Hello,

We make servo drives and want a motor to sell with our 400 V drive: a flat AC servo motor with a built-in position encoder, no gear and no brake. Our customers build small handling machines with little depth behind the mounting plate. We expect to take 20,000 a year.

It is rated at 400 W: 1.27 N m continuous at 3,000 rpm, 3.82 N m peak, 5,000 rpm at most. The drive gives 1.4 A continuous, 4.4 A for short peaks, and 340 V between lines. Rotor inertia should stay under 0.4 x 10^-4 kg m2, and slow moves must run without noticeable cogging. The drive expects 8,192 counts a turn over RS-485 and supplies the encoder with 5 V.

The motor must fit existing machines: an 80 mm square face with a 70 h7 pilot 3 mm high, and four 7 mm holes on a 90 mm circle for M6 socket screws put in from the motor's side. The shaft is 14 h6 and ends 30 mm from the face, with a 5 x 5 x 16 key and an M5 thread in its end. The body may reach 100 mm behind the face and must stay within the 80 mm square, except that the lead outlets may rise 20 mm above it on one side. Mass is 2.4 kg at most with leads and plugs.

The shaft carries 245 N across, 5 mm from its end, and 68 N along its axis in either direction. Nobody will grease the bearings.

The motor runs continuously at rated load in air up to 40 °C, bolted to an aluminium plate of at least 250 x 250 x 6 mm; some customers leave that plate bare. It needs IP55 except where the shaft comes out. Two leads, at least 200 mm long, end in M23 plugs that fit our cables: six poles for power, seventeen for the encoder.

Regards

**Design reasoning**

**What the ratings ask for**

The drive's current fixes the winding: 1.27 N m / 1.4 A asks for at least 0.91 N m/A. Its voltage sets the other bound, because the motor must still reach 5,000 rpm on 340 V.

The side load acts 25 mm ahead of the mounting face. With bearing centres 7 and 61 mm behind the face, the front bearing carries 245 x 86 / 54 = 390 N and the rear one 245 x 32 / 54 = 145 N.

**Keeping the winding short**

I choose twelve slots and eight poles, with one coil on each tooth. The alternative is a winding whose coils span three slots. Its coils cross at the ends and add about two coil depths there: 2 x 3.3 mm at each end, 13 mm in all. That would bring an 87 mm motor to the 100 mm limit with nothing left.

The stack is 34 mm long with a 35.7 mm bore. Each coil has 130 turns of 0.4 mm wire, and four coils in series make a phase. With 0.85 T working in the gap, hot, the flux of a pole is 2 x 0.85 x 0.0175 x 0.034 / 4 = 0.25 mWb. The two magnet rows stand 30 electrical degrees apart, which leaves cos 15° = 0.966 of the torque. Torque per ampere is then 1.5 x 4 x √2 x 0.866 x 0.966 x 520 x 0.25 mWb, about 0.92 N m/A. With 120 turns it would fall to 0.85, which is too little. Even 130 do not cover the drag, so each coil must get 135, for which it has room: 0.92 x 135 / 130 = 0.96 N m/A. The line voltage at 5,000 rpm is then about 290 V, so 150 turns would use up nearly all of the 340 V.

**Coils that slide on from outside**

A one-piece lamination with slots open to the bore must be wound by a needle, which needs free space between the coils. Twelve separate teeth wind easily, but then twelve joints decide how round the bore is, with only 0.45 mm of air round the rotor. So I split the iron into a star and a ring. The teeth stay joined at the bore by bridges 0.42 mm thick at their thinnest, wound bobbins slide on from outside, and the yoke ring closes over them. The bridges leak some flux; what that costs in torque has to be worked out.

Both laminations are stamped from 0.5 mm M400-50A, 68 of each per motor. The bobbins are moulded in PBT-GF30 V0 round two brass pins each. A ring-shaped board joins the 24 pins, polyester film separates the coils, and epoxy fills the frame and carries heat out of the coil ends.

**A light rotor that does not cog**

Sixteen NdFeB magnets sit in two rows on sintered cores under an aramid band. Twelve slots and eight poles cog 24 times a turn, every 15°. Offsetting the rows by 7.5° sets their main cogging against each other. Both cores are the same piece: the keyway lies 3.75° off a pole, and the second core is turned over.

Cores, magnets and shaft with the rest add about 11, 14 and 7 x 10^-6 kg m2, together 0.32 x 10^-4.

**Housing: a profile between castings**

The four M6 heads need free corners, so the body has 15 mm reliefs. Round a 74 mm stator this leaves 1.7 mm of wall at the relief roots. Casting flange and frame as one would need draft: 1° over 52 mm takes 0.9 mm, more than half of that wall. An extruded 6063 profile has none. It is sawn, then bored.

Front flange, rear bracket and encoder cover are A380 die castings. They have ribs, bosses or pockets, and are turned only where they fit something. Four M3 x 65 bolts through the frame's corners draw flange, frame and bracket together.

The frame is shrunk on the stator with 0.06 mm and bonded. Average hoop stress is about 0.06 / 74 x 70 GPa = 57 MPa. I estimate 135 MPa at the skin of the thin corners, still to be tested.

**Bearings and thrust**

The front bearing is a 6202 and the rear one a 6001, both sealed with low-friction lips and greased for life. The front bearing locates the shaft, clamped between a graded shim and a holding plate. Locating at the rear would hold the encoder gap more closely, but would put the thrust through a 3 mm web. With the front located, heat opens the gap by about 65 mm x 11 x 10^-6 x 65 K = 0.05 mm of 0.4 mm. Whether the detector's signal bears that is to be tested.

A wave washer presses the rear outer ring forward with 90 N, 78 N at the least. An inward push of 68 N alone therefore does not lift the rotor off its front seat. An outward pull loads the front bearing with 158 N, against a solid seat.

The C45 shaft sees most bending at the front bearing: 245 N x 32 mm / 331 mm³ = 24 MPa. At peak torque the key's flank carries 3,820 / 7 / (11 x 1.7) = 29 MPa. With a notch factor of 3 for the grooves beside the bearing, the shaft sees 72 MPa, against about 250 MPa that C45 endures in rotating bending. Steel keys may carry about 100 MPa.

**Reading 8,192 counts**

A resolver would need excitation and conversion before it could answer in serial form. An optical disc with 2,048 lines gives 8,192 counts directly. The disc's hub stands on a shaft shoulder, so the gap needs no setting. The disc is centred on its hub within 0.005 mm at a track radius of 13.5 mm, which by itself is an error of about half a count. A moulded carrier holds the lamp and locates the board with two pegs. The set screw's flat lies in line with the cores' key, which ties the tracks to the poles; the remaining error is stored in the encoder.

**Leads and sealing**

Both leads leave on top. The power lead enters a moulded gland base whose foot passes through the frame's wall, where two steel pins hold it and carry a pull on the lead into the frame. The earth core goes through the rear bracket to its own screw on a bare turned face.

The encoder lead comes with its plug fitted. It passes through an oval slot in the cover, and a clamp squeezes a rubber grommet round it. Three O-rings of 1 mm cord, squeezed to about 0.8 mm, close the housing joints, and a foam gasket lies under the gland base.

**Order of assembly and service**

Bobbins go on the star, then films, yoke, board, frame and gland base, and the stator is potted. The finished rotor is clamped into the flange and the stator guided over it. Bracket and tie bolts follow, then the earth screw, carrier, disc and board. The cover closes the motor, and the lead clamp and gland nut are tightened last. The cover's four screws, and the clamp's two to free the lead, give access to the encoder; the potted winding cannot be repaired.

**Check against the brief**

- Continuous torque: missed with 130 turns, at 0.92 x 1.4 - 0.04 = 1.25 N m. With 135 it is 0.96 x 1.4 = 1.34 N m by calculation. Drag in iron and bearings, which I estimate at 14 W at 3,000 rpm, takes 14 / 314 = 0.04 N m and leaves 1.30 against 1.27. The margin is thin. To be tested.
- Peak torque: missed with 130 turns, where I estimate 3.77 N m at 4.4 A with the teeth saturating, against 3.82. With 135 it is 3.77 x 135 / 130 = 3.9 at most. The same drag takes about half of that margin, so the added saturation has to be worked out. To be tested.
- Speed: about 290 V of 340 V at 5,000 rpm, with hot magnets and without the winding's own drop. Cold magnets and that drop have to be added. To be tested under load.
- Inertia: met, 0.32 x 10^-4 kg m2 by calculation, against 0.4.
- Cogging: to be tested.
- Counts: met, 8,192 a turn. Interface and 5 V supply: not shown, as the board's counter, RS-485 driver and regulator are not drawn. They must be added, then tested with your drive.
- Face, shaft and key: met, as given.
- Length: met, 87 of 100 mm. Outlets: met, 16.5 of 20 mm above the body at the gland nut.
- Mass: met, under 2.1 kg with leads and plugs, against 2.4.
- Shaft loads: the shaft holds, with 72 of 250 MPa, and the preload exceeds the thrust. Bearing life and axial play under both loads together are to be tested.
- Greasing: none is needed, as the bearings are sealed and greased for life. How long the grease lasts at 85 °C and above is to be tested.
- Leads: length met, about 260 mm against 200, with M23 plugs. Please send your cables' contact layouts, so that the fit can be checked.
- Quantity: casting, moulding and stamping suit 20,000 a year; the times for winding and potting are still to be worked out.
- IP55: to be tested.
- Heat: to be tested. Copper loses 3 x 1.4² x 6.8 Ω x 1.33 = 53 W when hot. I estimate 85 °C at the frame and 105 °C in the winding, but 98 and 119 °C on a bare, bright plate. With 135 turns the copper loses 2 W more, which adds about 2 K.

The bare plate is the weak spot. The shrink fit lets go about 0.06 / (74 x 11 x 10^-6) = 74 K above room temperature, near 94 °C, and from there the bond alone holds the stator. Before release the bond must be proved at that heat, or the interference raised and the corner stress worked out anew. The encoder's connector is rated for 105 °C, only some 5 K more than I expect with 135 turns; if measurement doesn't confirm that, it needs a higher grade. The winding has no temperature sensor, so overload protection rests with the drive. Does yours model the winding's heat? If not, a sensor must be added.

The model that follows still has coils of 130 turns, which fall just short of your torque figures. I will not release the motor until the coils have 135 turns and the peak torque is confirmed.

design.py (build123d, millimetres) builds the pieces and their assembly, and ends with product, the parts list, where each made piece names the folder of its shop programs. Its other words: bodies: what moves as one, the first standing still; joins: how the copies of a body hold; joints: a tree, each at 0 in the pose drawn; flexible: thin and springy; cables: drawn only; order: each copy with the way it comes from, and how far; show: about six seconds of the product at work; stands: false if it is held, hung or bolted down; mounted: what a wall, door or bench holds; in_place: wound, tied or threaded where it sits; yearly: how many are made in a year; spec: the ratings, loads, sizes and flows of such a product; drives: what moves each axis. Part 1 of 2:

FILE: design.py
"""Flat AC servo motor: 400 W, 400 V class, 80 mm flange, 12 slots, 8 poles, optical encoder, no brake.

Coaxial pieces are built along z, which runs back from the mounting face, with y up.
"""
import math

from build123d import *


# ---- Housing
SQUARE = 80
RELIEF = 25  # from the axis to the walls of the corner reliefs
RELIEF_R = 8
EDGE_R = 2
FLANGE_L = 12
FRAME_L = 52
BRACKET_L = 5.5
COVER_L = 17.5
BRACKET_AT = FLANGE_L + FRAME_L
COVER_AT = BRACKET_AT + BRACKET_L
TIE_R = 41  # circle of the tie bolts and the cover screws
TIE_ANGLE = 30
COVER_SCREW_ANGLE = 90 - TIE_ANGLE
M3_CLEAR = 3.4
M25_CLEAR = 2.9
LEAD_IN = 0.4
SLIP = 0.02  # play of a spigot in its bore
MOULD_PLAY = 0.1  # a side, round a moulding in a machined hole

# ---- Die castings
DRAFT = 1
CORE_DRAFT = 2
STOCK = 0.5  # left for turning
GATE_STOCK = 0.8  # left on the face at the parting
RIBS = 6
RIB_W = 2.2
RIB_ANGLE = 30
RIB_FILLET = 0.6

PLATE_T = 8
CORNER_R = 7
PILOT_D = 69.99
PILOT_H = 3
MOUNT_PCD = 90
MOUNT_HOLE = 7
RECESS_D = 49.5
RECESS_R = 1
BOSS_D = 37
BOSS_H = 2.5
BOSS_R = 2
BOSS_LAND_D, BOSS_LAND_H = 30, 0.3
BOSS_BORE = 20
BOSS_WALL = 1.9
BOSS_ROOM_D = 29
RETAINER_R = 21.5  # circle of the holding plate's screws
RETAINER_ANGLE = 90
RETAINER_SINK_D = 5.4
RETAINER_SINK = 0.3
FLANGE_FLOOR = 2.5
FLANGE_HUB_D = 42
FLANGE_RIM_D = 67.4
FLANGE_RIB_TOP = 9
SCREW_BOSS_D = 7
EAR_POCKET_D = 5
TIE_THREAD_L = 5.8

# ---- Frame and spigots
STATOR_SEAT_D = 74
FRONT_SEAT_D = 73
SPIGOT_L = 3.3
CORD = 1  # O-rings
GROOVE_W = 1.3
GROOVE_DEPTH = 0.8
GROOVE_AT = 0.7  # from the spigot's shoulder
SEAM = 0.4  # chamfer on the frame's front edge
PORT_L, PORT_W, PORT_R = 5.2, 15.4, 1.5  # for the gland base's foot, ahead of the rear O-ring
PORT_AT = -2  # from the gland's axis
DOWEL_D, DOWEL_L, DOWEL_HOLE = 1.5, 10, 1.55  # two ISO 2338 pins lie along the frame's wall, through the foot
DOWEL_SPAN, DOWEL_BELOW, DOWEL_DEPTH = 11, 1.7, 10.3  # apart, under the frame's top, and from its rear face

# ---- Bearings: bore, outside, width, inner ring's outside, outer ring's inside, ball
FRONT_BEARING = (15, 35, 11, 21.4, 29.6, 6)  # 6202-2RSL
REAR_BEARING = (12, 28, 8, 17.1, 22.8, 4.8)  # 6001-2RSL
FRONT_BEARING_AT = 1.5
REAR_BEARING_AT = 57
FRONT_BORE = FRONT_BEARING[1] + 0.01  # H7
REAR_BORE = REAR_BEARING[1] + 0.015  # H7, the ring slides
JOURNAL_GRIP = 0.006  # k5
HUB_END = FRONT_BEARING_AT + FRONT_BEARING[2]
RING_PROUD = 0.05  # the holding plate presses on the outer ring
SHIM_T = 0.2  # chosen from 0.2, 0.25 and 0.3 to suit the bearing's width
SHIM_OD = 34.6
HOLDER_T = 1.5
HOLDER_OD = 42
HOLDER_ID = 30
HOLDER_EAR_D = 7.5
HOLDER_ROOT_R = 2
HOLDER_THREAD, HOLDER_COLLAR_H, HOLDER_POCKET_D = 2.5, 1.1, 4.5  # drawn collars lengthen the threads
WAVE_OD, WAVE_ID, WAVE_T = 27.6, 22, 0.4
WAVE_FREE, WAVE_HIGH = 2.5, 1.4  # free and fitted, 82 N/mm
PRELOAD = 90  # N, 78 at the least: the rated thrust of 68 N never lifts the rotor toward the encoder

# ---- Rear bracket
WEB_AT = 2.5
BRACKET_RIM_D = 69.2
BRACKET_HUB_D = 34
BRACKET_HUB_L = 7.5
BRACKET_BORE = 22  # centres the encoder carrier
BRACKET_RIB_TOP = 1
WASHER_SEAT = REAR_BEARING_AT + REAR_BEARING[2] + WAVE_HIGH - BRACKET_AT
LIP_OD, LIP_ID, LIP_H = 71, 66, 1.8  # centres the cover
TIE_SINK_D, TIE_SINK = 6, 3.2
EARTH_R = 28.5
EARTH_ANGLE = RIB_ANGLE + 180  # the earth screw goes in from the encoder side
EARTH_WAY_D, EARTH_WAY_ANGLE = 7, RIB_ANGLE + 90  # passes the earth core with its lug
WIRE_SEAL_D, WIRE_SEAL_ROOT_D, WIRE_SEAL_NECK_D, WIRE_SEAL_L = 7.9, 5.8, 4, 5  # then shuts that hole round the core

# ---- Encoder cover
COVER_BACK = 2.5
COVER_EDGE_R = 1
COVER_NOTCH = 5
COVER_NOTCH_R = 3.9
COVER_SEAT_L = 2.2
REBATE_W = 1.4
LEAD_AT = 5.8  # encoder lead, behind the cover's mouth
LEAD_HOLE = 6.4
PLUG_WAY = 2.6  # the cover's hole is a slot, so much longer, that passes the board's plug
CLAMP_THREAD_L, CLAMP_DRILL, CLAMP_DRILL_L = 4.2, 2.05, 4.9  # blind

# ---- Shaft: 14 h6 with a DIN 6885 keyway and an M5 end
SHAFT_D = 13.995
SHAFT_OUT = 30
SHAFT_CHAMFER = 0.5
SHOULDER_L = 1  # cone from the shaft end up to the journal
END_THREAD, END_THREAD_L = 5, 8
END_DRILL, END_DRILL_L = 4.2, 12
KEY_W, KEY_L, KEYWAY_DEPTH = 5, 16, 3
KEYWAY_W = KEY_W - 0.02  # P9
KEY_ANGLE = -35
CLIP_GROOVE_D, CLIP_GROOVE_W, CLIP_T = 14.3, 1.1, 1  # DIN 471
CLIP_SHIM_D, CLIP_SHIM_T = 21, 0.5  # DIN 988, chosen so that the circlip has no play
CLIP_AT = FRONT_BEARING_AT - CLIP_SHIM_T - CLIP_T
UNDERCUT_W, UNDERCUT_DEPTH = 1.2, 0.2  # wheel run-out
COLLAR_D = 19
CORE_BORE = 17
CORE_GRIP = 0.025
CORE_KEY_W, CORE_KEY_L, CORE_KEY_DEPTH = 3, 32, 1.8  # DIN 6885, in line with the encoder's flat
CORE_KEYWAY_W = CORE_KEY_W - 0.02  # P9
REAR_COLLAR_D = 15
NECK_D = 11
TAIL_D = 8
TAIL_AT, TAIL_END = 69.8, 78.5
CENTRE_D = 3  # 60 degree centre hole
FLAT_DEPTH, FLAT_L = 0.5, 7

# ---- Stator
SLOTS = 12
PITCH = 360 / SLOTS
STACK_AT = 19
LAYERS, SHEET = 68, 0.5  # with its varnish
STACK_L = LAYERS * SHEET  # stacked to height within 0.25, with a sheet more or less
STACK_MIDDLE = STACK_AT + STACK_L / 2
STATOR_OD = STATOR_SEAT_D + 0.06  # shrunk in and bonded: 80 MPa in the frame's corner webs, 135 at their skin, and tight up to 90 C
STATOR_BORE = 35.7
BRIDGE, BRIDGE_W = 0.5, 3.4  # joins the tooth tips
TOOTH_W = 5.6
SHOE_AT = 19.3
YOKE_AT = 32
TOOTH_KEY, TOOTH_PLAY = 1.2, 0.03  # seat of a tooth in the yoke
BOBBIN_WALL = 0.8
BOBBIN_PLAY = 0.1
BOBBIN_END_PLAY = 0.4  # at each end of the stack
BOBBIN_DRAFT = 0.6
CHEEK_GAP, COIL_GAP = 0.4, 0.7  # between neighbouring bobbins and coils
COIL_DEPTH = 3.3  # eight nested layers with room for 135 turns; they end 1 inside the outer cheek's edge
FILM_T, FILM_FROM, FILM_TO, FILM_OVER = 0.25, 19, 32.4, (3, 5.4)  # phase separator: between two radii, and ahead of the stack at each
CHEEK_OVER = (2.8, 5.4)  # inner and outer cheek beyond the stack
LEDGE_T, LEDGE_W, LEDGE_H = 2.3, 8, 4.4
PIN_D, PIN_L, PIN_CHAMFER, PIN_DEPTH = 1, 6.2, 0.2, 3
PIN_R, PIN_SPAN = 32.7, 5
WIRE_D, TURNS, COIL_OHMS = 0.4, 130, 1.7  # 0.459 over the enamel at most
LINK_OD, LINK_ID, BOARD_T = 68.8, 37, 1.2  # connection board
LINK_AT = STACK_AT + STACK_L + CHEEK_OVER[1]
LINK_HOLE = 1.4
LINK_NOTCH_W, LINK_NOTCH_AT = 7, 29
RESIN_COVER, RESIN_GAP = 0.8, 0.4  # over live parts, and clear of the end shields
PHASE_PADS = {"U": (-9, 19.5), "V": (0, 21.2), "W": (9, 19.5)}

# ---- Rotor
POLES = 8
CORE_D = 27.5
CORE_L = STACK_L / 2
CORE_RIB_W, CORE_RIB_H = 1, 0.6
MAGNET_T, MAGNET_EDGE = 3.5, 1.4
GLUE = 0.05
SKEW = 7.5  # between the two rows of magnets
CORE_SLOT_W, CORE_SLOT_TO, CORE_SLOT_R = 3.05, 9.9, 0.4  # keyway, half the skew off a pole; the second core is turned over
BAND_T = 0.15

# ---- Encoder
HUB_D, HUB_L = 16, 6.9
HUB_AT = TAIL_AT  # the hub stands square on the shaft's shoulder
HUB_SCREW_AT = 3.7
DISC_D, DISC_BORE, DISC_T = 32, 11, 1
DISC_AT = HUB_AT + HUB_L
TRACK_R = 13.5
DISC_GAP = 0.4  # within 0.12; a blow on the shaft takes 0.15 at most
MASK_T, DETECTOR_T, DETECTOR_W = 0.5, 0.9, 4
BOARD_AT = DISC_AT + DISC_T + DISC_GAP + MASK_T + DETECTOR_T
BOARD_D, BOARD_HOLE = 50, 3
PEG_D, PEG_HOLE, PEG_POST_D = 2, 2.1, 3  # two pegs locate the board, and so the mask
POST_R, POST_ANGLE, POST_D = 21.5, RIB_ANGLE, 6.2
POST_H = BOARD_AT - COVER_AT
CARRIER_ID, CARRIER_T, CARRIER_PILOT_L, CARRIER_PLAY = 19, 2, 1.5, 0.05
GUARD_T, GUARD_H, GUARD_SLOT = 1.6, POST_H - 0.3, 5  # wall that keeps the wires from the disc, and its gap for the set screw's key
LAMP_AT, LAMP_BOSS_D, LAMP_BOSS_H = 1.4, 6.2, 5.5
LAMP_D, LAMP_FLANGE_D, LAMP_FLANGE_T, LAMP_H = 3, 3.8, 1, 5.2
LAMP_LEAD, LAMP_PITCH, LAMP_LEAD_R, LAMP_HOLE = 0.5, 2.54, 20, 1
SOCKET_AT = 4
SOCKET_SIZE = (7, 5.35, 3.2)  # Pico-Clasp, five ways, latched

# ---- Lead outlets and leads
GLAND_AT = 61
BASE_W, BASE_H = 21, 5
BASE_FRONT, BASE_REAR, BASE_TOP_REAR = 7, 8.5, 6.2  # from the gland's axis
BASE_LIFT = 0.2  # over the rear bracket
GASKET_SHEET, GASKET_T = 1.5, 1  # closed-cell EPDM as cut, and the depth of its recess
GASKET_L, GASKET_W, GASKET_ROOM_L, GASKET_ROOM_W = 8.6, 18.4, 9.4, 19
GLAND_THREAD, GLAND_PITCH, GLAND_THREAD_L = 12, 1.5, 6  # M12 x 1.5; 1.3 of wall under its root
GLAND_NECK_D, GLAND_NECK_L = 10, 1.5  # thread relief
SEAL_AT = BASE_H + GLAND_THREAD_L  # the seal stands on the spigot's end, shut in by the nut
SEAL_D, SEAL_BORE, SEAL_TIP_D, SEAL_L, SEAL_CONE_L = 10, 6.8, 7.6, 5, 2.6
SEAL_SQUEEZE = 0.6  # by the nut's cone, which closes the bore to 6.5 on the lead
LEAD_BORE, LEAD_FLOOR = 7.5, 3
WINDOW_W, WINDOW_L, WINDOW_AT = 6.6, 2.6, -1.7
FOOT_H, FOOT_REAR = 5.2, -0.7  # the foot reaches into the resin, ahead of the bracket's spigot
NUT_AT, NUT_AF, NUT_HEX_H, NUT_H, NUT_HOLE, NUT_ANGLE = 5.5, 15, 5.5, 11, 8.2, 35
CLAMP_W, CLAMP_L, CLAMP_H, CLAMP_R = 25, 10.5, 8.5, 2
CLAMP_SPAN, CLAMP_SEAT, CLAMP_POCKET = 19, 5.4, 6.4
CLAMP_CORES, CLAMP_CORE_D = (6, 13.2), 2  # cored from below
GROMMET_D, GROMMET_TIP_D, GROMMET_H, GROMMET_SQUEEZE = 8.4, 7.6, 6, 0.7
PLAIN_WASHER_T, LOCK_WASHER_T = 0.5, 0.6
POWER_LEAD_D, ENCODER_LEAD_D = 7, 6
POWER_CORE_D, SIGNAL_CORE_D = 1.5, 0.8  # AWG 20 and AWG 28
PLUG_D, PLUG_L = 26, 62  # M23
POWER_PLUG_AT = (105, 72, PLUG_D / 2)
ENCODER_PLUG_AT = (135, 104, PLUG_D / 2)
LUG_T, LUG_D, LUG_L, LUG_BARREL_L, LUG_BORE = 0.8, 6, 11, 5, 1.6  # DIN 46234, 3-1, for 0.5 to 1 mm2
TOOTHED_WASHER_T = 0.4

UP = (Align.CENTER, Align.CENTER, Align.MIN)


def lean(length, degrees):
    return length * math.tan(math.radians(degrees))


def polar(radius, degrees):
    return radius * math.cos(math.radians(degrees)), radius * math.sin(math.radians(degrees))


def turned(point, degrees):
    c, s = polar(1, degrees)
    return point[0] * c - point[1] * s, point[0] * s + point[1] * c


def outline(corners, plane=Plane.XZ):
    """A closed sketch through corners (u, v) or (u, v, radius); on the XZ plane it is a half section to revolve."""
    with BuildSketch(plane) as sketch:
        Polygon(*[c[:2] for c in corners], align=None)
        for u, v, radius in (c for c in corners if len(c) == 3):
            fillet(sketch.vertices().sort_by_distance((u, v, 0))[0], radius)
    return sketch.sketch


def drafted(sketch, height, degrees):
    """A flat sketch pulled along z, up or down, with sides that lean in by so many degrees."""
    level = Plane((0, 0, sketch.center().Z), z_dir=(0, 0, math.copysign(1, height)))
    prisms = [Solid.extrude(face, (0, 0, height)) for face in sketch.faces()]
    return [prism.draft([f for f in prism.faces() if abs(f.normal_at().Z) < 0.5], level, degrees) for prism in prisms]


def quarter_turns(points):
    return [(*turned(p, 90 * k), *p[2:]) for k in range(4) for p in points]


def body_outline(z):
    """The square with four corner reliefs that all housing pieces share."""
    half = SQUARE / 2
    return outline(quarter_turns([(half, RELIEF, EDGE_R), (RELIEF, RELIEF, RELIEF_R), (RELIEF, half, EDGE_R)]), Plane.XY.offset(z))


def spigot_waste(diameter, shoulder, way):
    """Half section of what is turned away round a spigot with its O-ring groove; way: 1 if it points to +z."""
    r, far = (diameter - SLIP) / 2, SQUARE
    steps = [(far, 0), (r, 0), (r, GROOVE_AT), (r - GROOVE_DEPTH, GROOVE_AT), (r - GROOVE_DEPTH, GROOVE_AT + GROOVE_W), (r, GROOVE_AT + GROOVE_W),
             (r, SPIGOT_L - LEAD_IN), (r - LEAD_IN, SPIGOT_L), (r - 5, SPIGOT_L), (r - 5, SPIGOT_L + 2), (far, SPIGOT_L + 2)]
    return outline([(u, shoulder + way * v) for u, v in steps])


def cored_hole(mouth, depth):
    """What a tapered, round-edged core pin leaves, from z = 0 up or down."""
    with BuildPart() as pin:
        revolve(outline([(0, 0), (mouth / 2, 0), (mouth / 2 - lean(abs(depth), CORE_DRAFT), depth, 0.5), (0, depth)]), Axis.Z)
    return pin.part


def rib_roots(part, inner, outer, low, high):
    """The sharp inside edges of a ring-shaped pocket between two radii and two heights."""
    faces = [(face, set(face.edges())) for face in part.faces()]
    roots = []
    for edge in part.edges():
        middle = edge @ 0.5
        if inner < math.hypot(middle.X, middle.Y) < outer and low < middle.Z < high:
            normals = [face.normal_at(middle) for face, edges in faces if edge in edges]
            if normals[0].get_angle(normals[-1]) > 20 and edge.is_interior:
                roots.append(edge)
    return roots


def flange_casting():
    top, pilot, recess, boss, land = FLANGE_L + SPIGOT_L + STOCK, PILOT_D / 2 + STOCK, RECESS_D / 2, BOSS_D / 2, BOSS_LAND_D / 2
    hub, rim, spigot, seat = FLANGE_HUB_D / 2, FLANGE_RIM_D / 2, FRONT_SEAT_D / 2 + STOCK, FRONT_BEARING_AT - SHIM_T + STOCK
    hub_top, face, room, bore = HUB_END + STOCK, -PILOT_H - STOCK, BOSS_WALL - BOSS_H, FRONT_BEARING[1] / 2 - STOCK
    with BuildPart() as casting:
        add(drafted(outline(quarter_turns([(SQUARE / 2, SQUARE / 2, CORNER_R)]), Plane.XY.offset(-GATE_STOCK)), GATE_STOCK + PLATE_T, DRAFT))
        add(drafted(body_outline(-GATE_STOCK), GATE_STOCK + FLANGE_L + STOCK, DRAFT))
        # Pilot and spigot
        revolve(outline([(0, face), (pilot, face), (pilot + 0.1, -GATE_STOCK, RIB_FILLET), (pilot + 1, -GATE_STOCK), (pilot + 1, 0), (0, 0)]), Axis.Z)
        revolve(outline([(0, FLANGE_L), (spigot + 1, FLANGE_L), (spigot + 1, FLANGE_L + STOCK), (spigot + 0.1, FLANGE_L + STOCK, RIB_FILLET), (spigot, top), (0, top)]), Axis.Z)
        # Recess round the centre boss and its raised land
        revolve(outline([(0, face), (0, -BOSS_H - BOSS_LAND_H), (land - 0.1, -BOSS_H - BOSS_LAND_H), (land, -BOSS_H), (boss - 0.15, -BOSS_H, BOSS_R), (boss, 0, 0.4),
                         (recess - 0.2, 0, RECESS_R), (recess, face)]), Axis.Z, mode=Mode.SUBTRACT)
        # Pocket between hub and rim, with ribs and screw bosses
        revolve(outline([(0, top), (0, hub_top), (hub - lean(hub_top - FLANGE_FLOOR, CORE_DRAFT), hub_top), (hub, FLANGE_FLOOR, 1.5), (rim, FLANGE_FLOOR, 1.5),
                         (rim + lean(top - FLANGE_FLOOR, CORE_DRAFT), top)]), Axis.Z, mode=Mode.SUBTRACT)
        with BuildSketch(Plane.XY.offset(FLANGE_FLOOR)):
            with PolarLocations((hub + rim) / 2, RIBS, RIB_ANGLE):
                Rectangle(rim - hub + 3, RIB_W + 0.4)
        extrude(amount=FLANGE_RIB_TOP - FLANGE_FLOOR, taper=CORE_DRAFT)
        with Locations((0, 0, FLANGE_FLOOR)), PolarLocations(RETAINER_R, 3, RETAINER_ANGLE):
            Cone(SCREW_BOSS_D / 2 + 0.2, SCREW_BOSS_D / 2 - 0.2, hub_top - FLANGE_FLOOR, align=UP)
        fillet(rib_roots(casting.part, hub - 2, rim + 1, FLANGE_FLOOR - 1, hub_top), RIB_FILLET)
        # Cored bearing seat, shaft hole, mounting holes, and pockets for the collars and in the ears
        revolve(outline([(0, face), (BOSS_BORE / 2 - STOCK, face), (BOSS_BORE / 2 - STOCK + 0.15, room), (BOSS_ROOM_D / 2 - 0.1, room, 0.8), (BOSS_ROOM_D / 2, seat),
                         (bore - 0.25, seat, 0.8), (bore + 0.15, hub_top), (0, hub_top)]), Axis.Z, mode=Mode.SUBTRACT)
        with Locations((0, 0, -GATE_STOCK)), PolarLocations(MOUNT_PCD / 2, 4, 45):
            Cone(MOUNT_HOLE / 2 - 0.6, MOUNT_HOLE / 2 - 0.25, PLATE_T + GATE_STOCK, align=UP, mode=Mode.SUBTRACT)
        with Locations((0, 0, hub_top)), PolarLocations(RETAINER_R, 3, RETAINER_ANGLE):
            add(cored_hole(HOLDER_POCKET_D, -2 * STOCK - HOLDER_COLLAR_H), mode=Mode.SUBTRACT)
        for floor, angle in ((FLANGE_FLOOR, COVER_SCREW_ANGLE), (TIE_THREAD_L, TIE_ANGLE)):
            with Locations((0, 0, FLANGE_L + STOCK)), PolarLocations(TIE_R, 4, angle):
                add(cored_hole(EAR_POCKET_D, floor - FLANGE_L - STOCK), mode=Mode.SUBTRACT)
    return casting.part


def make_front_flange():
    pilot, bore, seat, face, far = PILOT_D / 2, FRONT_BORE / 2, FRONT_BEARING_AT - SHIM_T, HUB_END - RING_PROUD, SQUARE
    with BuildPart() as flange:
        add(flange_casting())
        # Mounting face and pilot
        revolve(outline([(far, 0), (pilot, 0, 0.2), (pilot, LEAD_IN - PILOT_H), (pilot - LEAD_IN, -PILOT_H), (RECESS_D / 2 + LEAD_IN, -PILOT_H), (RECESS_D / 2 - LEAD_IN, LEAD_IN * 2 - PILOT_H),
                         (RECESS_D / 2 - LEAD_IN, -2 * PILOT_H), (far, -2 * PILOT_H)]), Axis.Z, mode=Mode.SUBTRACT)
        # Spigot, hub face and bearing seat
        revolve(spigot_waste(FRONT_SEAT_D, FLANGE_L, 1), Axis.Z, mode=Mode.SUBTRACT)
        revolve(outline([(0, -PILOT_H), (BOSS_BORE / 2, -PILOT_H), (BOSS_BORE / 2, seat), (bore, seat, 0.2), (bore, face - LEAD_IN), (bore + LEAD_IN, face),
                         (RETAINER_R + SCREW_BOSS_D, face), (RETAINER_R + SCREW_BOSS_D, face + 2), (0, face + 2)]), Axis.Z, mode=Mode.SUBTRACT)
        with PolarLocations(MOUNT_PCD / 2, 4, 45):
            Hole(MOUNT_HOLE / 2)
            Cone(MOUNT_HOLE / 2 + LEAD_IN, MOUNT_HOLE / 2 - LEAD_IN, 2 * LEAD_IN, align=UP, mode=Mode.SUBTRACT)
        with PolarLocations(TIE_R, 4, TIE_ANGLE):
            Hole(3 / 2)
            Cone(3 / 2 + LEAD_IN, 3 / 2 - LEAD_IN, 2 * LEAD_IN, align=UP, mode=Mode.SUBTRACT)
        with PolarLocations(RETAINER_R, 3, RETAINER_ANGLE):
            Hole(M25_CLEAR / 2)
            Cylinder(RETAINER_SINK_D / 2, 2 * RETAINER_SINK, mode=Mode.SUBTRACT)
    return flange.part


def make_frame():
    front, seat, step = FRONT_SEAT_D / 2, STATOR_SEAT_D / 2, STACK_AT - FLANGE_L
    with BuildPart() as frame:
        extrude(body_outline(0), amount=FRAME_L)
        chamfer(frame.edges().group_by(Axis.Z)[0], SEAM)
        # Bore, with a step that stops the stator
        revolve(outline([(0, 0), (front + LEAD_IN, 0), (front, LEAD_IN), (front, step), (seat, step), (seat, FRAME_L - LEAD_IN), (seat + LEAD_IN, FRAME_L), (0, FRAME_L)]), Axis.Z, mode=Mode.SUBTRACT)
        with PolarLocations(TIE_R, 4, TIE_ANGLE):
            Hole(M3_CLEAR / 2)
        with PolarLocations(TIE_R, 4, COVER_SCREW_ANGLE):
            Hole(M3_CLEAR / 2)
        # Port for the gland base, and the holes of its pins
        with Locations((0, SQUARE / 2 - DOWEL_BELOW, FRAME_L)), GridLocations(DOWEL_SPAN, 0, 2, 1):
            Hole(DOWEL_HOLE / 2, DOWEL_DEPTH)
        with BuildSketch(Plane.XZ.offset(-SQUARE / 2)):
            with Locations((0, GLAND_AT + PORT_AT - FLANGE_L)):
                RectangleRounded(PORT_W, PORT_L, PORT_R)
        extrude(amount=SQUARE / 8, mode=Mode.SUBTRACT)
    return frame.part


def bracket_casting():
    back, tip, hub_tip = BRACKET_L + GATE_STOCK, -SPIGOT_L - STOCK, -BRACKET_HUB_L - STOCK
    hub, rim, spigot, bore = BRACKET_HUB_D / 2, BRACKET_RIM_D / 2, STATOR_SEAT_D / 2 + STOCK, REAR_BEARING[1] / 2 - STOCK
    lip_top, hole = BRACKET_L + LIP_H + STOCK, BRACKET_BORE / 2 - STOCK
    with BuildPart() as casting:
        add(drafted(body_outline(back), -back - STOCK, DRAFT))
        # Spigot, hub and lip
        revolve(outline([(0, 0), (spigot + 1, 0), (spigot + 1, -STOCK), (spigot + 0.1, -STOCK, RIB_FILLET), (spigot, tip), (0, tip)]), Axis.Z)
        revolve(outline([(LIP_ID / 2 - STOCK - 0.1, back), (LIP_OD / 2 + STOCK + 0.1, back), (LIP_OD / 2 + STOCK, lip_top), (LIP_ID / 2 - STOCK, lip_top)]), Axis.Z)
        revolve(outline([(0, hub_tip), (hub, hub_tip), (hub + 0.15, tip), (0, tip)]), Axis.Z)
        revolve(outline([(hub + 0.15, tip), (hub + 0.37, WEB_AT, 1.5), (rim, WEB_AT, 1.5), (rim + 0.3, tip)]), Axis.Z, mode=Mode.SUBTRACT)
        # Ribs, bosses for the encoder's screws and the earth screw
        with BuildSketch(Plane.XY.offset(WEB_AT)):
            with PolarLocations((hub + rim) / 2, RIBS, RIB_ANGLE):
                Rectangle(rim - hub + 2, RIB_W)
        extrude(amount=WEB_AT - BRACKET_RIB_TOP, dir=(0, 0, -1), taper=CORE_DRAFT)
        with Locations((0, 0, -STOCK)), PolarLocations(POST_R, 3, POST_ANGLE):
            Cone(POST_D / 2 - 0.2, POST_D / 2, WEB_AT + STOCK, align=UP)
        with Locations((*polar(EARTH_R, EARTH_ANGLE), -STOCK)):
            Cone(SCREW_BOSS_D / 2 - 0.2, SCREW_BOSS_D / 2, WEB_AT + STOCK, align=UP)
        fillet(rib_roots(casting.part, hub - 1, rim + 1, -1, WEB_AT + 1), RIB_FILLET)
        # Cored bearing seat
        revolve(outline([(0, hub_tip), (bore + 0.15, hub_tip), (bore - 0.2, WASHER_SEAT - STOCK, 0.8), (hole + 0.1, WASHER_SEAT - STOCK), (hole - 0.1, back), (0, back)]), Axis.Z, mode=Mode.SUBTRACT)
    return casting.part


def make_rear_bracket():
    bore, hole, lip, far = REAR_BORE / 2, BRACKET_BORE / 2, (LIP_OD - SLIP) / 2, SQUARE
    with BuildPart() as bracket:
        add(bracket_casting())
        # Spigot, bearing seat and carrier seat
        revolve(spigot_waste(STATOR_SEAT_D, 0, -1), Axis.Z, mode=Mode.SUBTRACT)
        revolve(outline([(0, -BRACKET_HUB_L - 2), (BRACKET_HUB_D, -BRACKET_HUB_L - 2), (BRACKET_HUB_D, -BRACKET_HUB_L), (bore + LEAD_IN, -BRACKET_HUB_L), (bore, LEAD_IN - BRACKET_HUB_L),
                         (bore, WASHER_SEAT, 0.2), (hole, WASHER_SEAT), (hole, BRACKET_L - LEAD_IN), (hole + LEAD_IN, BRACKET_L), (LIP_ID / 2, BRACKET_L, 0.2), (LIP_ID / 2, BRACKET_L + LIP_H),
                         (lip - LEAD_IN, BRACKET_L + LIP_H), (lip, BRACKET_L + LIP_H - LEAD_IN), (lip, BRACKET_L), (far, BRACKET_L), (far, 2 * BRACKET_L), (0, 2 * BRACKET_L)]), Axis.Z, mode=Mode.SUBTRACT)
        with Locations((0, 0, BRACKET_L)), PolarLocations(TIE_R, 4, TIE_ANGLE):
            CounterBoreHole(M3_CLEAR / 2, TIE_SINK_D / 2, TIE_SINK)
        with PolarLocations(TIE_R, 4, COVER_SCREW_ANGLE):
            Hole(3 / 2)
        with PolarLocations(POST_R, 3, POST_ANGLE):
            Hole(2.5 / 2)
        with Locations(polar(EARTH_R, EARTH_ANGLE)):
            Hole(3 / 2)
        with Locations(polar(EARTH_R, EARTH_WAY_ANGLE)):
            Hole(EARTH_WAY_D / 2)
    return bracket.part


def cover_casting():
    room, depth = LIP_OD / 2 - 0.3, COVER_L - COVER_BACK
    x, y = polar(TIE_R, COVER_SCREW_ANGLE)
    reach = SQUARE / 4
    with BuildPart() as casting:
        add(drafted(body_outline(-GATE_STOCK), GATE_STOCK + COVER_L, DRAFT))
        fillet(casting.edges().group_by(Axis.Z)[-1], COVER_EDGE_R)
        # Notches for the screw heads
        with BuildSketch(Plane.XY.offset(COVER_L - COVER_NOTCH)):
            with PolarLocations(0, 4), Locations((x - COVER_NOTCH_R, y - COVER_NOTCH_R)):
                RectangleRounded(reach, reach, COVER_NOTCH_R, align=Align.MIN)
        extrude(amount=COVER_NOTCH + 1, taper=-CORE_DRAFT, mode=Mode.SUBTRACT)
        # Room for the encoder, and cored ears
        revolve(outline([(0, -GATE_STOCK), (room, -GATE_STOCK), (room - lean(depth + GATE_STOCK, CORE_DRAFT), depth, 2), (0, depth)]), Axis.Z, mode=Mode.SUBTRACT)
        for floor, angle in ((depth, TIE_ANGLE), (depth - COVER_NOTCH, COVER_SCREW_ANGLE)):
            with Locations((0, 0, -GATE_STOCK)), PolarLocations(TIE_R, 4, angle):
                add(cored_hole(EAR_POCKET_D, floor + GATE_STOCK), mode=Mode.SUBTRACT)
    return casting.part


# The lead clamp's seat on the cover's top: x along the motor, z out of the cover
CLAMP_SEAT_PLANE = Plane((0, SQUARE / 2 - lean(LEAD_AT + GATE_STOCK, DRAFT), LEAD_AT), x_dir=(0, -lean(1, DRAFT), 1), z_dir=(0, 1, lean(1, DRAFT)))


def lead_slot(width, plane=Plane.XY):
    """The oval that the cover's slot, the grommet and its seat share."""
    with BuildSketch(plane) as slot:
        SlotCenterToCenter(PLUG_WAY, width, rotation=90)
    return slot.sketch


def make_encoder_cover():
    seat = LIP_OD / 2
    with BuildPart() as cover:
        add(cover_casting())
        # Joint face, O-ring rebate and seat
        revolve(outline([(0, -2), (SQUARE, -2), (SQUARE, 0), (seat + REBATE_W, 0), (seat + REBATE_W, GROOVE_DEPTH), (seat, GROOVE_DEPTH), (seat, COVER_SEAT_L), (0, COVER_SEAT_L)]), Axis.Z, mode=Mode.SUBTRACT)
        with PolarLocations(TIE_R, 4, COVER_SCREW_ANGLE):
            Hole(M3_CLEAR / 2)
        extrude(lead_slot(LEAD_HOLE, CLAMP_SEAT_PLANE), amount=SQUARE / 8, both=True, mode=Mode.SUBTRACT)
        with Locations(CLAMP_SEAT_PLANE):
            with GridLocations(0, CLAMP_SPAN, 1, 2):
                Cylinder(2.5 / 2, 2 * CLAMP_THREAD_L, mode=Mode.SUBTRACT)
                Cylinder(CLAMP_DRILL / 2, 2 * CLAMP_DRILL_L, mode=Mode.SUBTRACT)
    return cover.part


def shaft_steps():
    """The shaft's half outline as (radius, z), from the output end to the encoder end."""
    out, front, rear = SHAFT_D / 2, (FRONT_BEARING[0] + JOURNAL_GRIP) / 2, (REAR_BEARING[0] + JOURNAL_GRIP) / 2
    core, tail, collar, rear_collar, neck = (CORE_BORE + CORE_GRIP) / 2, (TAIL_D - SLIP) / 2, COLLAR_D / 2, REAR_COLLAR_D / 2, NECK_D / 2
    stack_end, journal_end, c = STACK_AT + STACK_L, REAR_BEARING_AT + REAR_BEARING[2] + 1, 0.2
    return [(out - SHAFT_CHAMFER, -SHAFT_OUT), (out, SHAFT_CHAMFER - SHAFT_OUT), (out, -PILOT_H), (front, SHOULDER_L - PILOT_H), (front, HUB_END),
            (collar - c, HUB_END), (collar, HUB_END + c), (collar, STACK_AT), (core, STACK_AT), (core, stack_end), (core - c, stack_end + 1), (rear_collar, stack_end + 1),
            (rear_collar, REAR_BEARING_AT), (rear, REAR_BEARING_AT), (rear, journal_end), (neck, journal_end + 1), (neck, TAIL_AT), (tail, TAIL_AT), (tail, TAIL_END - c), (tail - c, TAIL_END)]


# Grooves in the shaft as (floor diameter, from, width): the circlip's, and a run-out at each ground shoulder
SHAFT_GROOVES = [(CLIP_GROOVE_D, CLIP_AT, CLIP_GROOVE_W), (FRONT_BEARING[0] - 2 * UNDERCUT_DEPTH, HUB_END - UNDERCUT_W, UNDERCUT_W),
                 (CORE_BORE - 2 * UNDERCUT_DEPTH, STACK_AT, UNDERCUT_W), (REAR_BEARING[0] - 2 * UNDERCUT_DEPTH, REAR_BEARING_AT, UNDERCUT_W), (TAIL_D - 2 * UNDERCUT_DEPTH, TAIL_AT, UNDERCUT_W)]


def make_shaft():
    tip, thread, drill = -SHAFT_OUT, END_THREAD / 2, END_DRILL / 2
    with BuildPart() as shaft:
        revolve(outline([(0, tip), *shaft_steps(), (CENTRE_D / 2, TAIL_END), (0, TAIL_END - lean(CENTRE_D / 2, 60))]), Axis.Z)
        for floor, start, width in SHAFT_GROOVES:
            revolve(outline([(floor / 2, start), (COLLAR_D, start), (COLLAR_D, start + width), (floor / 2, start + width)]), Axis.Z, mode=Mode.SUBTRACT)
        # Tapped end
        revolve(outline([(0, tip), (thread + LEAD_IN, tip), (thread, tip + LEAD_IN), (thread, tip + END_THREAD_L), (drill, tip + END_THREAD_L), (drill, tip + END_DRILL_L),
                         (0, tip + END_DRILL_L + lean(drill, 20))]), Axis.Z, mode=Mode.SUBTRACT)
        # In one line: the keyway, open to the end, the seat of the cores' key, and the flat for the encoder's set screw
        with BuildSketch(Plane.YZ.offset(SHAFT_D / 2 - KEYWAY_DEPTH)):
            with Locations((0, tip)):
                SlotOverall(2 * KEY_L, KEYWAY_W, rotation=90)
        extrude(amount=KEY_W, mode=Mode.SUBTRACT)
        with BuildSketch(Plane.YZ.offset(CORE_BORE / 2 - CORE_KEY_DEPTH)):
            with Locations((0, STACK_MIDDLE)):
                SlotOverall(CORE_KEY_L, CORE_KEYWAY_W, rotation=90)
        extrude(amount=CORE_KEY_W, mode=Mode.SUBTRACT)
        with Locations((TAIL_D / 2 - FLAT_DEPTH, 0, TAIL_END - FLAT_L)):
            Box(TAIL_D, TAIL_D, FLAT_L, align=(Align.MIN, Align.CENTER, Align.MIN), mode=Mode.SUBTRACT)
    return shaft.part


def core_slot():
    with BuildSketch() as slot:
        with PolarLocations(CORE_SLOT_TO / 2, 1, SKEW / 2):
            RectangleRounded(CORE_SLOT_TO, CORE_SLOT_W, CORE_SLOT_R)
    return slot.sketch


def make_rotor_core():
    with BuildPart() as core:
        with BuildSketch():
            Circle(CORE_D / 2)
            with PolarLocations(CORE_D / 2, POLES, 180 / POLES):
                Rectangle(2 * CORE_RIB_H, CORE_RIB_W)
        extrude(amount=CORE_L)
        Hole(CORE_BORE / 2)
        chamfer(core.edges().filter_by(GeomType.CIRCLE).group_by(SortBy.RADIUS)[0], LEAD_IN)
        extrude(core_slot(), amount=CORE_L, mode=Mode.SUBTRACT)
    return core.part


def make_magnet():
    seat, crown = CORE_D / 2 + GLUE, CORE_D / 2 + MAGNET_T
    edges = [polar(r, 180 / POLES - math.degrees(math.asin((CORE_RIB_W / 2 + GLUE) / r))) for r in (seat, seat + MAGNET_EDGE)]
    (x0, y0), (x1, y1) = edges
    with BuildPart() as magnet:
        with BuildSketch():
            with BuildLine():
                ThreePointArc((x0, -y0), (seat, 0), (x0, y0))
                Line((x0, y0), (x1, y1))
                ThreePointArc((x1, y1), (crown, 0), (x1, -y1))
                Line((x1, -y1), (x0, -y0))
            make_face()
        extrude(amount=CORE_L)
    return magnet.part


def make_ring(outside, inside, length):
    with BuildPart() as ring:
        with BuildSketch():
            Circle(outside / 2)
            Circle(inside / 2, mode=Mode.SUBTRACT)
        extrude(amount=length)
    return ring.part


def make_magnet_band():
    return make_ring(CORE_D + 2 * (MAGNET_T + BAND_T), CORE_D + 2 * MAGNET_T, STACK_L)


def round_the_stator(points):
    """The corners of one tooth pitch, repeated for all teeth."""
    return [turned(p, PITCH * (k + 0.5)) for k in range(SLOTS) for p in points]


def tooth_corners():
    bridge = STATOR_BORE / 2 + BRIDGE
    side = [(YOKE_AT + TOOTH_KEY, TOOTH_W / 2), (SHOE_AT, TOOTH_W / 2), polar(bridge, PITCH / 2 - math.degrees(BRIDGE_W / 2 / bridge))]
    return round_the_stator([(u, -v) for u, v in side[::-1]] + side)


def yoke_corners():
    half, key = TOOTH_W / 2 + TOOTH_PLAY, YOKE_AT + TOOTH_KEY + TOOTH_PLAY
    return round_the_stator([(YOKE_AT, -half), (key, -half), (key, half), (YOKE_AT, half), (YOKE_AT, lean(YOKE_AT, PITCH / 2))])


def make_tooth_lamination():
    with BuildPart() as lamination:
        with BuildSketch():
            Polygon(*tooth_corners(), align=None)
            Circle(STATOR_BORE / 2, mode=Mode.SUBTRACT)
        extrude(amount=SHEET)
    return lamination.part


def make_yoke_lamination():
    with BuildPart() as lamination:
        with BuildSketch():
            Circle(STATOR_OD / 2)
            Polygon(*yoke_corners(), align=None, mode=Mode.SUBTRACT)
        extrude(amount=SHEET)
    return lamination.part


# A bobbin lies along +x, about the middle of the stack
BOBBIN_FROM, BOBBIN_TO = SHOE_AT + BOBBIN_PLAY, YOKE_AT - BOBBIN_PLAY
CHEEK_T = BOBBIN_WALL + 0.1
TUBE_OVER = BOBBIN_PLAY + lean(BOBBIN_TO - BOBBIN_FROM, BOBBIN_DRAFT) + BOBBIN_WALL
LEDGE_TOP = STACK_L / 2 + LEDGE_H
SLEEVE_L = STACK_L + 2 * (BOBBIN_END_PLAY - BOBBIN_PLAY)
WIRE_OUT = BOBBIN_TO - CHEEK_T - 2 * WIRE_D  # where start and finish leave the coil


def half_slot(x, gap=CHEEK_GAP):
    """Half the width that a bobbin or coil may take at the radius x."""
    return lean(x, PITCH / 2) - gap / 2


def tooth_sleeve(x, over, radius):
    """The tooth's section with its end play at the radius x, grown all round."""
    with BuildSketch(Plane.YZ.offset(x)) as sketch:
        if radius:
            RectangleRounded(TOOTH_W + 2 * over, SLEEVE_L + 2 * over, radius)
        else:
            Rectangle(TOOTH_W + 2 * over, SLEEVE_L + 2 * over)
    return sketch.sketch


def make_bobbin():
    pin = make_coil_pin()
    with BuildPart() as bobbin:
        extrude(tooth_sleeve(BOBBIN_FROM, TUBE_OVER, TUBE_OVER), amount=BOBBIN_TO - BOBBIN_FROM)
        # Cheeks, thinner toward their edges
        for x, way, over in ((BOBBIN_FROM, 1, CHEEK_OVER[0]), (BOBBIN_TO, -1, CHEEK_OVER[1])):
            half = half_slot(min(x, x + way * BOBBIN_WALL))
            edge = x + way * (CHEEK_T - lean(half, BOBBIN_DRAFT))
            extrude(outline([(x, -half), (edge, -half), (x + way * CHEEK_T, 0), (edge, half), (x, half)], Plane.XY), amount=STACK_L / 2 + over, both=True)
        extrude(tooth_sleeve(BOBBIN_TO, BOBBIN_PLAY, 0), amount=BOBBIN_TO - BOBBIN_FROM, dir=(-1, 0, 0), taper=-BOBBIN_DRAFT, mode=Mode.SUBTRACT)
        # Ledge, moulded round two pins
        with Locations((BOBBIN_TO, 0, STACK_L / 2 + BOBBIN_END_PLAY)):
            Box(LEDGE_T, LEDGE_W, LEDGE_H - BOBBIN_END_PLAY, align=(Align.MIN, Align.CENTER, Align.MIN))
        with Locations((PIN_R, 0, LEDGE_TOP)), GridLocations(0, PIN_SPAN, 1, 2):
            with Locations((0, 0, -PIN_DEPTH)):
                add(pin, mode=Mode.SUBTRACT)
            Box(2 * LEDGE_T, PIN_D, CHEEK_OVER[1], align=UP, mode=Mode.SUBTRACT)
    return bobbin.part


def coil_sections():
    """The layers step up with the slot's width until the coil has its full depth."""
    full = (TOOTH_W / 2 + TUBE_OVER + COIL_DEPTH + COIL_GAP / 2) / lean(1, PITCH / 2)
    places = (BOBBIN_FROM + CHEEK_T, full, BOBBIN_TO - CHEEK_T)
    overs = [half_slot(min(x, full), COIL_GAP) - TOOTH_W / 2 for x in places]
    return [tooth_sleeve(x, over, over) for x, over in zip(places, overs)]


def make_coil():
    with BuildPart() as coil:
        loft(coil_sections(), ruled=True)
        extrude(tooth_sleeve(BOBBIN_FROM, TUBE_OVER, TUBE_OVER), amount=BOBBIN_TO - BOBBIN_FROM, mode=Mode.SUBTRACT)
        # Start and finish, each wrapped twice round a pin
        with Locations((WIRE_OUT, 0, LEDGE_TOP - WIRE_D)), GridLocations(0, PIN_SPAN, 1, 2):
            Cylinder(WIRE_D * 0.6, 3 * WIRE_D, align=UP)
        with Locations((PIN_R, 0, LEDGE_TOP)), GridLocations(0, PIN_SPAN, 1, 2):
            with Locations(((WIRE_OUT - PIN_R) / 2, 0, WIRE_D)):
                Cylinder(WIRE_D / 2, PIN_R - WIRE_OUT, rotation=(0, 90, 0))
            Cylinder(PIN_D / 2 + WIRE_D, 2 * WIRE_D, align=UP)
            Cylinder(PIN_D / 2, 2 * WIRE_D, align=UP, mode=Mode.SUBTRACT)
    return coil.part


def make_phase_separator():
    """Lies flat in the middle of a slot: x is the radius, y runs along the stack, and its square end meets the connection board."""
    inner, outer = (STACK_L / 2 + over for over in FILM_OVER)
    rear = LINK_AT - STACK_MIDDLE
    with BuildPart() as film:
        extrude(outline([(FILM_FROM, -inner, 1), (FILM_TO, -outer, 1), (FILM_TO, rear, 1), (FILM_FROM, rear, 1)], Plane.XY), amount=FILM_T)
    return film.part


def film_places():
    return [Rot(0, 0, PITCH * k) * Pos(0, FILM_T / 2, STACK_MIDDLE) * Rot(90, 0, 0) for k in range(SLOTS)]


def make_coil_pin():
    with BuildPart() as pin:
        Cylinder(PIN_D / 2, PIN_L, align=UP)
        chamfer(pin.edges().filter_by(GeomType.CIRCLE), PIN_CHAMFER)
    return pin.part


def pin_places():
    """Start and finish pin of each coil in turn."""
    return round_the_stator([(PIN_R, -PIN_SPAN / 2), (PIN_R, PIN_SPAN / 2)])


def make_connection_board():
    with BuildPart() as board:
        with BuildSketch():
            Circle(LINK_OD / 2)
            Circle(LINK_ID / 2, mode=Mode.SUBTRACT)
            with Locations((0, LINK_OD / 2)):
                RectangleRounded(LINK_NOTCH_W, LINK_OD - 2 * LINK_NOTCH_AT, 1, mode=Mode.SUBTRACT)
            with Locations(*pin_places(), *PHASE_PADS.values()):
                Circle(LINK_HOLE / 2, mode=Mode.SUBTRACT)
        extrude(amount=BOARD_T)
    return board.part


def make_holding_plate():
    with BuildPart() as plate:
        with BuildSketch() as blank:
            Circle(HOLDER_OD / 2)
            with PolarLocations(RETAINER_R, 3, RETAINER_ANGLE):
                Circle(HOLDER_EAR_D / 2)
            roots = [v for v in blank.vertices() if any(abs(math.dist((v.X, v.Y), polar(RETAINER_R, RETAINER_ANGLE + 120 * k)) - HOLDER_EAR_D / 2) < 1e-3 for k in range(3))
                     and abs(math.hypot(v.X, v.Y) - HOLDER_OD / 2) < 1e-3]
            fillet(roots, HOLDER_ROOT_R)
            Circle(HOLDER_ID / 2, mode=Mode.SUBTRACT)
        extrude(amount=HOLDER_T)
        with Locations((0, 0, -HOLDER_COLLAR_H)), PolarLocations(RETAINER_R, 3, RETAINER_ANGLE):
            Cylinder((HOLDER_THREAD + HOLDER_T) / 2, HOLDER_COLLAR_H, align=UP)
            Hole(HOLDER_THREAD / 2)
    return plate.part


def make_bearing_shim():
    return make_ring(SHIM_OD, HOLDER_ID, SHIM_T)


def hub_steps():
    """The encoder hub's half outline as (radius, z), from its front face to its rear face."""
    r, spigot, length = HUB_D / 2, DISC_BORE / 2 - GLUE, TAIL_END - HUB_AT
    return [(r - LEAD_IN, 0), (r, LEAD_IN), (r, HUB_L), (spigot, HUB_L), (spigot, length - LEAD_IN), (spigot - LEAD_IN, length)]


def make_encoder_hub():
    bore, length = TAIL_D / 2, TAIL_END - HUB_AT
    with BuildPart() as hub:
        revolve(outline([(bore, LEAD_IN), (bore + LEAD_IN, 0), *hub_steps(), (bore, length)]), Axis.Z)
        with BuildSketch(Plane.YZ):
            with Locations((0, HUB_SCREW_AT)):
                Circle(3 / 2)
        extrude(amount=HUB_D, mode=Mode.SUBTRACT)
    return hub.part


def make_encoder_carrier():
    pilot, hole, rim = BRACKET_BORE / 2 - CARRIER_PLAY, CARRIER_ID / 2, BOARD_D / 2
    with BuildPart() as carrier:
        revolve(outline([(hole, -CARRIER_PILOT_L), (pilot - LEAD_IN, -CARRIER_PILOT_L), (pilot, LEAD_IN - CARRIER_PILOT_L), (pilot, 0), (rim, 0),
                         (rim - lean(GUARD_H, DRAFT), GUARD_H), (rim - GUARD_T + lean(GUARD_H, DRAFT), GUARD_H), (rim - GUARD_T, CARRIER_T, 0.5),
                         (hole + lean(CARRIER_T + CARRIER_PILOT_L, DRAFT), CARRIER_T)]), Axis.Z)
        with BuildSketch(Plane.XY.offset(CARRIER_T)):
            with PolarLocations(rim, 1, KEY_ANGLE):
                Rectangle(4 * GUARD_T, GUARD_SLOT)
        extrude(amount=GUARD_H, taper=-DRAFT, mode=Mode.SUBTRACT)
        # Pegs and screw posts for the board
        with BuildSketch():
            with PolarLocations(POST_R + GUARD_T / 2, 2):
                SlotCenterToCenter(GUARD_T, PEG_POST_D)
        extrude(amount=GUARD_H, taper=DRAFT)
        with PolarLocations(POST_R, 2):
            Cylinder(PEG_D / 2, POST_H + BOARD_T, align=UP)
            with Locations((0, 0, POST_H + BOARD_T)):
                Cone(PEG_D / 2, PEG_D / 2 - LEAD_IN, 2 * LEAD_IN, align=UP)
        with PolarLocations(POST_R, 3, POST_ANGLE):
            Cone(POST_D / 2, POST_D / 2 - lean(POST_H, DRAFT), POST_H, align=UP)
            Cone(BOARD_HOLE / 2 + lean(POST_H, DRAFT), BOARD_HOLE / 2, POST_H, align=UP, mode=Mode.SUBTRACT)
        # Lamp holder, and a slot for the lamp's leads
        with Locations((0, TRACK_R)):
            Cone(LAMP_BOSS_D / 2, LAMP_BOSS_D / 2 - lean(LAMP_BOSS_H, CORE_DRAFT), LAMP_BOSS_H, align=UP)
            Cylinder(LAMP_D / 2 + SLIP, LAMP_BOSS_H, align=UP, mode=Mode.SUBTRACT)
            Cylinder(LAMP_FLANGE_D / 2 + 0.1, LAMP_AT + LAMP_FLANGE_T, align=UP, mode=Mode.SUBTRACT)
            Box(LAMP_PITCH + 1, LAMP_LEAD_R - TRACK_R + 1, CARRIER_T, align=(Align.CENTER, Align.MIN, Align.MIN), mode=Mode.SUBTRACT)
    return carrier.part


def make_encoder_board():
    with BuildPart() as board:
        with BuildSketch():
            Circle(BOARD_D / 2)
            with PolarLocations(POST_R, 3, POST_ANGLE):
                Circle(BOARD_HOLE / 2, mode=Mode.SUBTRACT)
            with PolarLocations(POST_R, 2):
                Circle(PEG_HOLE / 2, mode=Mode.SUBTRACT)
            with Locations((0, LAMP_LEAD_R)), GridLocations(LAMP_PITCH, 0, 2, 1):
                Circle(LAMP_HOLE / 2, mode=Mode.SUBTRACT)
        extrude(amount=BOARD_T)
    return board.part


def foot_outline(z):
    with BuildSketch(Plane.XY.offset(z)) as foot:
        with Locations((PORT_AT, 0)):
            RectangleRounded(PORT_L - 2 * MOULD_PLAY, PORT_W - 2 * MOULD_PLAY, PORT_R)
    return foot.sketch

def gland_moulding():
    """z is the gland's axis, from the frame's top; x runs to the motor's rear."""
    top = BASE_H + GLAND_THREAD_L
    with BuildPart() as base:
        with BuildSketch():
            with Locations(((BASE_REAR - BASE_FRONT) / 2, 0)):
                RectangleRounded(BASE_REAR + BASE_FRONT, BASE_W, 0.6)
        extrude(amount=BASE_H, taper=DRAFT)
        extrude(outline([(BASE_TOP_REAR, BASE_H), (BASE_REAR + 0.1, 1.4), (BASE_REAR + 0.1, BASE_H)]), amount=BASE_W, both=True, mode=Mode.SUBTRACT)
        revolve(outline([(0, BASE_H), (GLAND_THREAD / 2, BASE_H), (GLAND_THREAD / 2, top - 0.6), (GLAND_THREAD / 2 - 0.6, top), (0, top)]), Axis.Z)
        # The rim lands on the frame and so fixes the gasket's squeeze
        with Locations((BRACKET_AT - GLAND_AT, 0)):
            Box(BASE_W, 2 * BASE_W, BASE_LIFT, align=(Align.MIN, Align.CENTER, Align.MIN), mode=Mode.SUBTRACT)
        with BuildSketch():
            with Locations((WINDOW_AT + 0.2, 0)):
                RectangleRounded(GASKET_ROOM_L, GASKET_ROOM_W, 0.5)
        extrude(amount=GASKET_T, mode=Mode.SUBTRACT)
        # Foot, with the holes of its pins; its rear end clears the bracket's spigot
        extrude(foot_outline(GASKET_T), amount=-GASKET_T - FOOT_H)
        with BuildSketch(Plane.YZ.offset(FOOT_REAR)):
            with Locations((0, -SQUARE / 2)):
                Circle(STATOR_SEAT_D / 2 + 2 * MOULD_PLAY)
        extrude(amount=PORT_L, mode=Mode.SUBTRACT)
        with Locations((PORT_AT, 0, -DOWEL_BELOW)), GridLocations(0, DOWEL_SPAN, 1, 2):
            Cylinder(DOWEL_HOLE / 2, PORT_L, rotation=(0, 90, 0), mode=Mode.SUBTRACT)
        # Bore for the lead and window for its cores
        revolve(outline([(0, LEAD_FLOOR), (LEAD_BORE / 2 - lean(top - LEAD_FLOOR, DRAFT), LEAD_FLOOR), (LEAD_BORE / 2, top), (0, top)]), Axis.Z, mode=Mode.SUBTRACT)
        with BuildSketch(Plane.XY.offset(LEAD_FLOOR)):
            with Locations((WINDOW_AT, 0)):
                RectangleRounded(WINDOW_L, WINDOW_W, 0.5)
        extrude(amount=LEAD_FLOOR + FOOT_H, dir=(0, 0, -1), taper=-DRAFT / 2, mode=Mode.SUBTRACT)
    return base.part


def make_gland_base():
    neck, end = GLAND_NECK_D / 2, BASE_H + GLAND_NECK_L
    with BuildPart() as base:
        add(gland_moulding())
        # Thread relief
        revolve(outline([(neck, BASE_H), (GLAND_THREAD, BASE_H), (GLAND_THREAD, end), (neck, end)]), Axis.Z, mode=Mode.SUBTRACT)
    return base.part


def make_outlet_gasket():
    with BuildPart() as gasket:
        with BuildSketch():
            with Locations((WINDOW_AT, 0)):
                RectangleRounded(GASKET_L, GASKET_W, PORT_R)
            add(foot_outline(0), mode=Mode.SUBTRACT)
        extrude(amount=GASKET_SHEET)
    return gasket.part


def make_lead_clamp():
    with BuildPart() as clamp:
        with BuildSketch():
            RectangleRounded(CLAMP_L, CLAMP_W, CLAMP_R)
        extrude(amount=CLAMP_H, taper=DRAFT)
        fillet(clamp.edges().group_by(Axis.Z)[-1], 0.6)
        # Pockets for the screw heads, open to the ends
        with BuildSketch(Plane.XY.offset(CLAMP_SEAT)):
            with GridLocations(0, CLAMP_SPAN + CLAMP_POCKET, 1, 2):
                SlotOverall(2 * CLAMP_POCKET, CLAMP_POCKET, rotation=90)
        extrude(amount=CLAMP_H, taper=-DRAFT, mode=Mode.SUBTRACT)
        with GridLocations(0, CLAMP_SPAN, 1, 2):
            Cone(M25_CLEAR / 2 + lean(CLAMP_SEAT, DRAFT), M25_CLEAR / 2, CLAMP_SEAT, align=UP, mode=Mode.SUBTRACT)
        with GridLocations(*CLAMP_CORES, 2, 2):
            add(cored_hole(CLAMP_CORE_D, CLAMP_SEAT - 1.5), mode=Mode.SUBTRACT)
        # Tapered seat that closes the grommet on the lead
        loft([lead_slot(GROMMET_D), lead_slot(GROMMET_TIP_D, Plane.XY.offset(GROMMET_H))], ruled=True, mode=Mode.SUBTRACT)
        with Locations((0, 0, GROMMET_H)):
            Cone(LEAD_HOLE / 2, LEAD_HOLE / 2 - 0.05, CLAMP_H - GROMMET_H, align=UP, mode=Mode.SUBTRACT)
    return clamp.part


def make_lead_grommet():
    with BuildPart() as grommet:
        loft([lead_slot(GROMMET_D), lead_slot(GROMMET_TIP_D, Plane.XY.offset(GROMMET_H + GROMMET_SQUEEZE))], ruled=True)
        Hole(ENCODER_LEAD_D / 2)
    return grommet.part


# ---- Bought parts

def make_inner_ring(bore, outside, width, land, shoulder, ball):
    with BuildPart() as ring:
        add(make_ring(land, bore, width))
        chamfer(ring.edges().filter_by(GeomType.CIRCLE).group_by(SortBy.RADIUS)[0], 0.3)
        with Locations((0, 0, width / 2)):
            Torus((bore + outside) / 4, ball / 2 + SLIP, mode=Mode.SUBTRACT)
    return ring.part


def make_outer_ring(bore, outside, width, land, shoulder, ball):
    a, b, r, c = land / 2 + 0.1, shoulder / 2, outside / 2, 0.3
    with BuildPart() as ring:
        revolve(outline([(a, c), (b, c), (b, 0), (r - c, 0), (r, c), (r, width - c), (r - c, width), (b, width), (b, width - c), (a, width - c)]), Axis.Z)
        with Locations((0, 0, width / 2)):
            Torus((bore + outside) / 4, ball / 2)
    return ring.part


def make_wave_washer():
    wave = (WAVE_HIGH - WAVE_T) / 2
    rims = [Edge.make_spline([(*polar(d / 2, a), wave + wave * math.cos(math.radians(3 * a))) for a in range(0, 360, 10)], periodic=True) for d in (WAVE_ID, WAVE_OD)]
    with BuildPart() as washer:
        extrude(Face.make_surface_from_curves(*rims), amount=WAVE_T, dir=(0, 0, 1))
    return washer.part


def make_circlip():
    inner, lug, back, gap, wide, hole = CLIP_GROOVE_D / 2, 3.6, 2.2, 3.3, 3.4, 1.7  # DIN 471, 15 x 1
    across = (gap + wide) / 2
    with BuildPart() as clip:
        with BuildSketch():
            with Locations((0, 0.2 * back)):
                Circle(inner + 0.8 * back)
            with Locations((-across, -0.6 * inner), (across, -0.6 * inner)):
                Rectangle(wide, inner + lug, align=(Align.CENTER, Align.MAX))
            Circle(inner + lug, mode=Mode.INTERSECT)
            Circle(inner, mode=Mode.SUBTRACT)
            Rectangle(gap, inner + 2 * lug, align=(Align.CENTER, Align.MAX), mode=Mode.SUBTRACT)
            with Locations((0, -math.sqrt((inner + lug - hole) ** 2 - across**2))), GridLocations(2 * across, 0, 2, 1):
                Circle(hole / 2, mode=Mode.SUBTRACT)
        extrude(amount=CLIP_T)
    return clip.part


def make_key(width, length):
    with BuildPart() as key:
        with BuildSketch():
            SlotOverall(length, width)
        extrude(amount=width)
        chamfer(key.edges().group_by(Axis.Z)[0] + key.edges().group_by(Axis.Z)[-1], 0.3)
    return key.part


def make_dowel():
    with BuildPart() as dowel:
        Cylinder(DOWEL_D / 2, DOWEL_L, align=UP)
        chamfer(dowel.edges().filter_by(GeomType.CIRCLE), 0.1 * DOWEL_D)
    return dowel.part


def make_o_ring(bore):
    with BuildPart() as ring:
        Torus((bore + CORD) / 2, CORD / 2)
    return ring.part


def shank(d, length):
    return [(0, -length), (0.38 * d, -length), (d / 2, 0.12 * d - length), (d / 2, 0)]


def make_pan_screw(d, length):
    head, high = {2.5: (5, 2.1), 3: (5.6, 2.4)}[d]  # ISO 7045
    with BuildPart() as screw:
        revolve(outline([*shank(d, length), (head / 2, 0), (head / 2, 0.8 * high, 0.45 * high), (0.2 * head, high), (0, high)]), Axis.Z)
        for turn in (0, 90):
            extrude(outline([(-0.3 * head, high), (-0.08 * head, 0.35 * high), (0.08 * head, 0.35 * high), (0.3 * head, high)], Plane.XZ.rotated((0, 0, turn))),
                    amount=0.06 * head, both=True, mode=Mode.SUBTRACT)
    return screw.part


def make_tie_bolt():
    head, high, key = 5.5, 3, 2.5  # ISO 4762 M3
    with BuildPart() as screw:
        revolve(outline([*shank(3, 65), (head / 2, 0), (head / 2, high - 0.3), (head / 2 - 0.25, high), (0, high)]), Axis.Z)
        with BuildSketch(Plane.XY.offset(high)):
            RegularPolygon(key / 2, 6, major_radius=False)
        extrude(amount=-0.55 * high, mode=Mode.SUBTRACT)
    return screw.part


def make_set_screw():
    with BuildPart() as screw:  # ISO 4026 M3 x 4
        revolve(outline([*shank(3, 4), (0, 0)]), Axis.Z)
        with BuildSketch():
            RegularPolygon(1.5 / 2, 6, major_radius=False)
        extrude(amount=-1.5, mode=Mode.SUBTRACT)
    return screw.part


def make_lock_washer():
    with BuildPart() as washer:  # DIN 127, for M2.5, pressed flat
        add(make_ring(5.1, 2.6, LOCK_WASHER_T))
        Box(3, 0.3, LOCK_WASHER_T, align=(Align.MIN, Align.CENTER, Align.MIN), mode=Mode.SUBTRACT)
    return washer.part
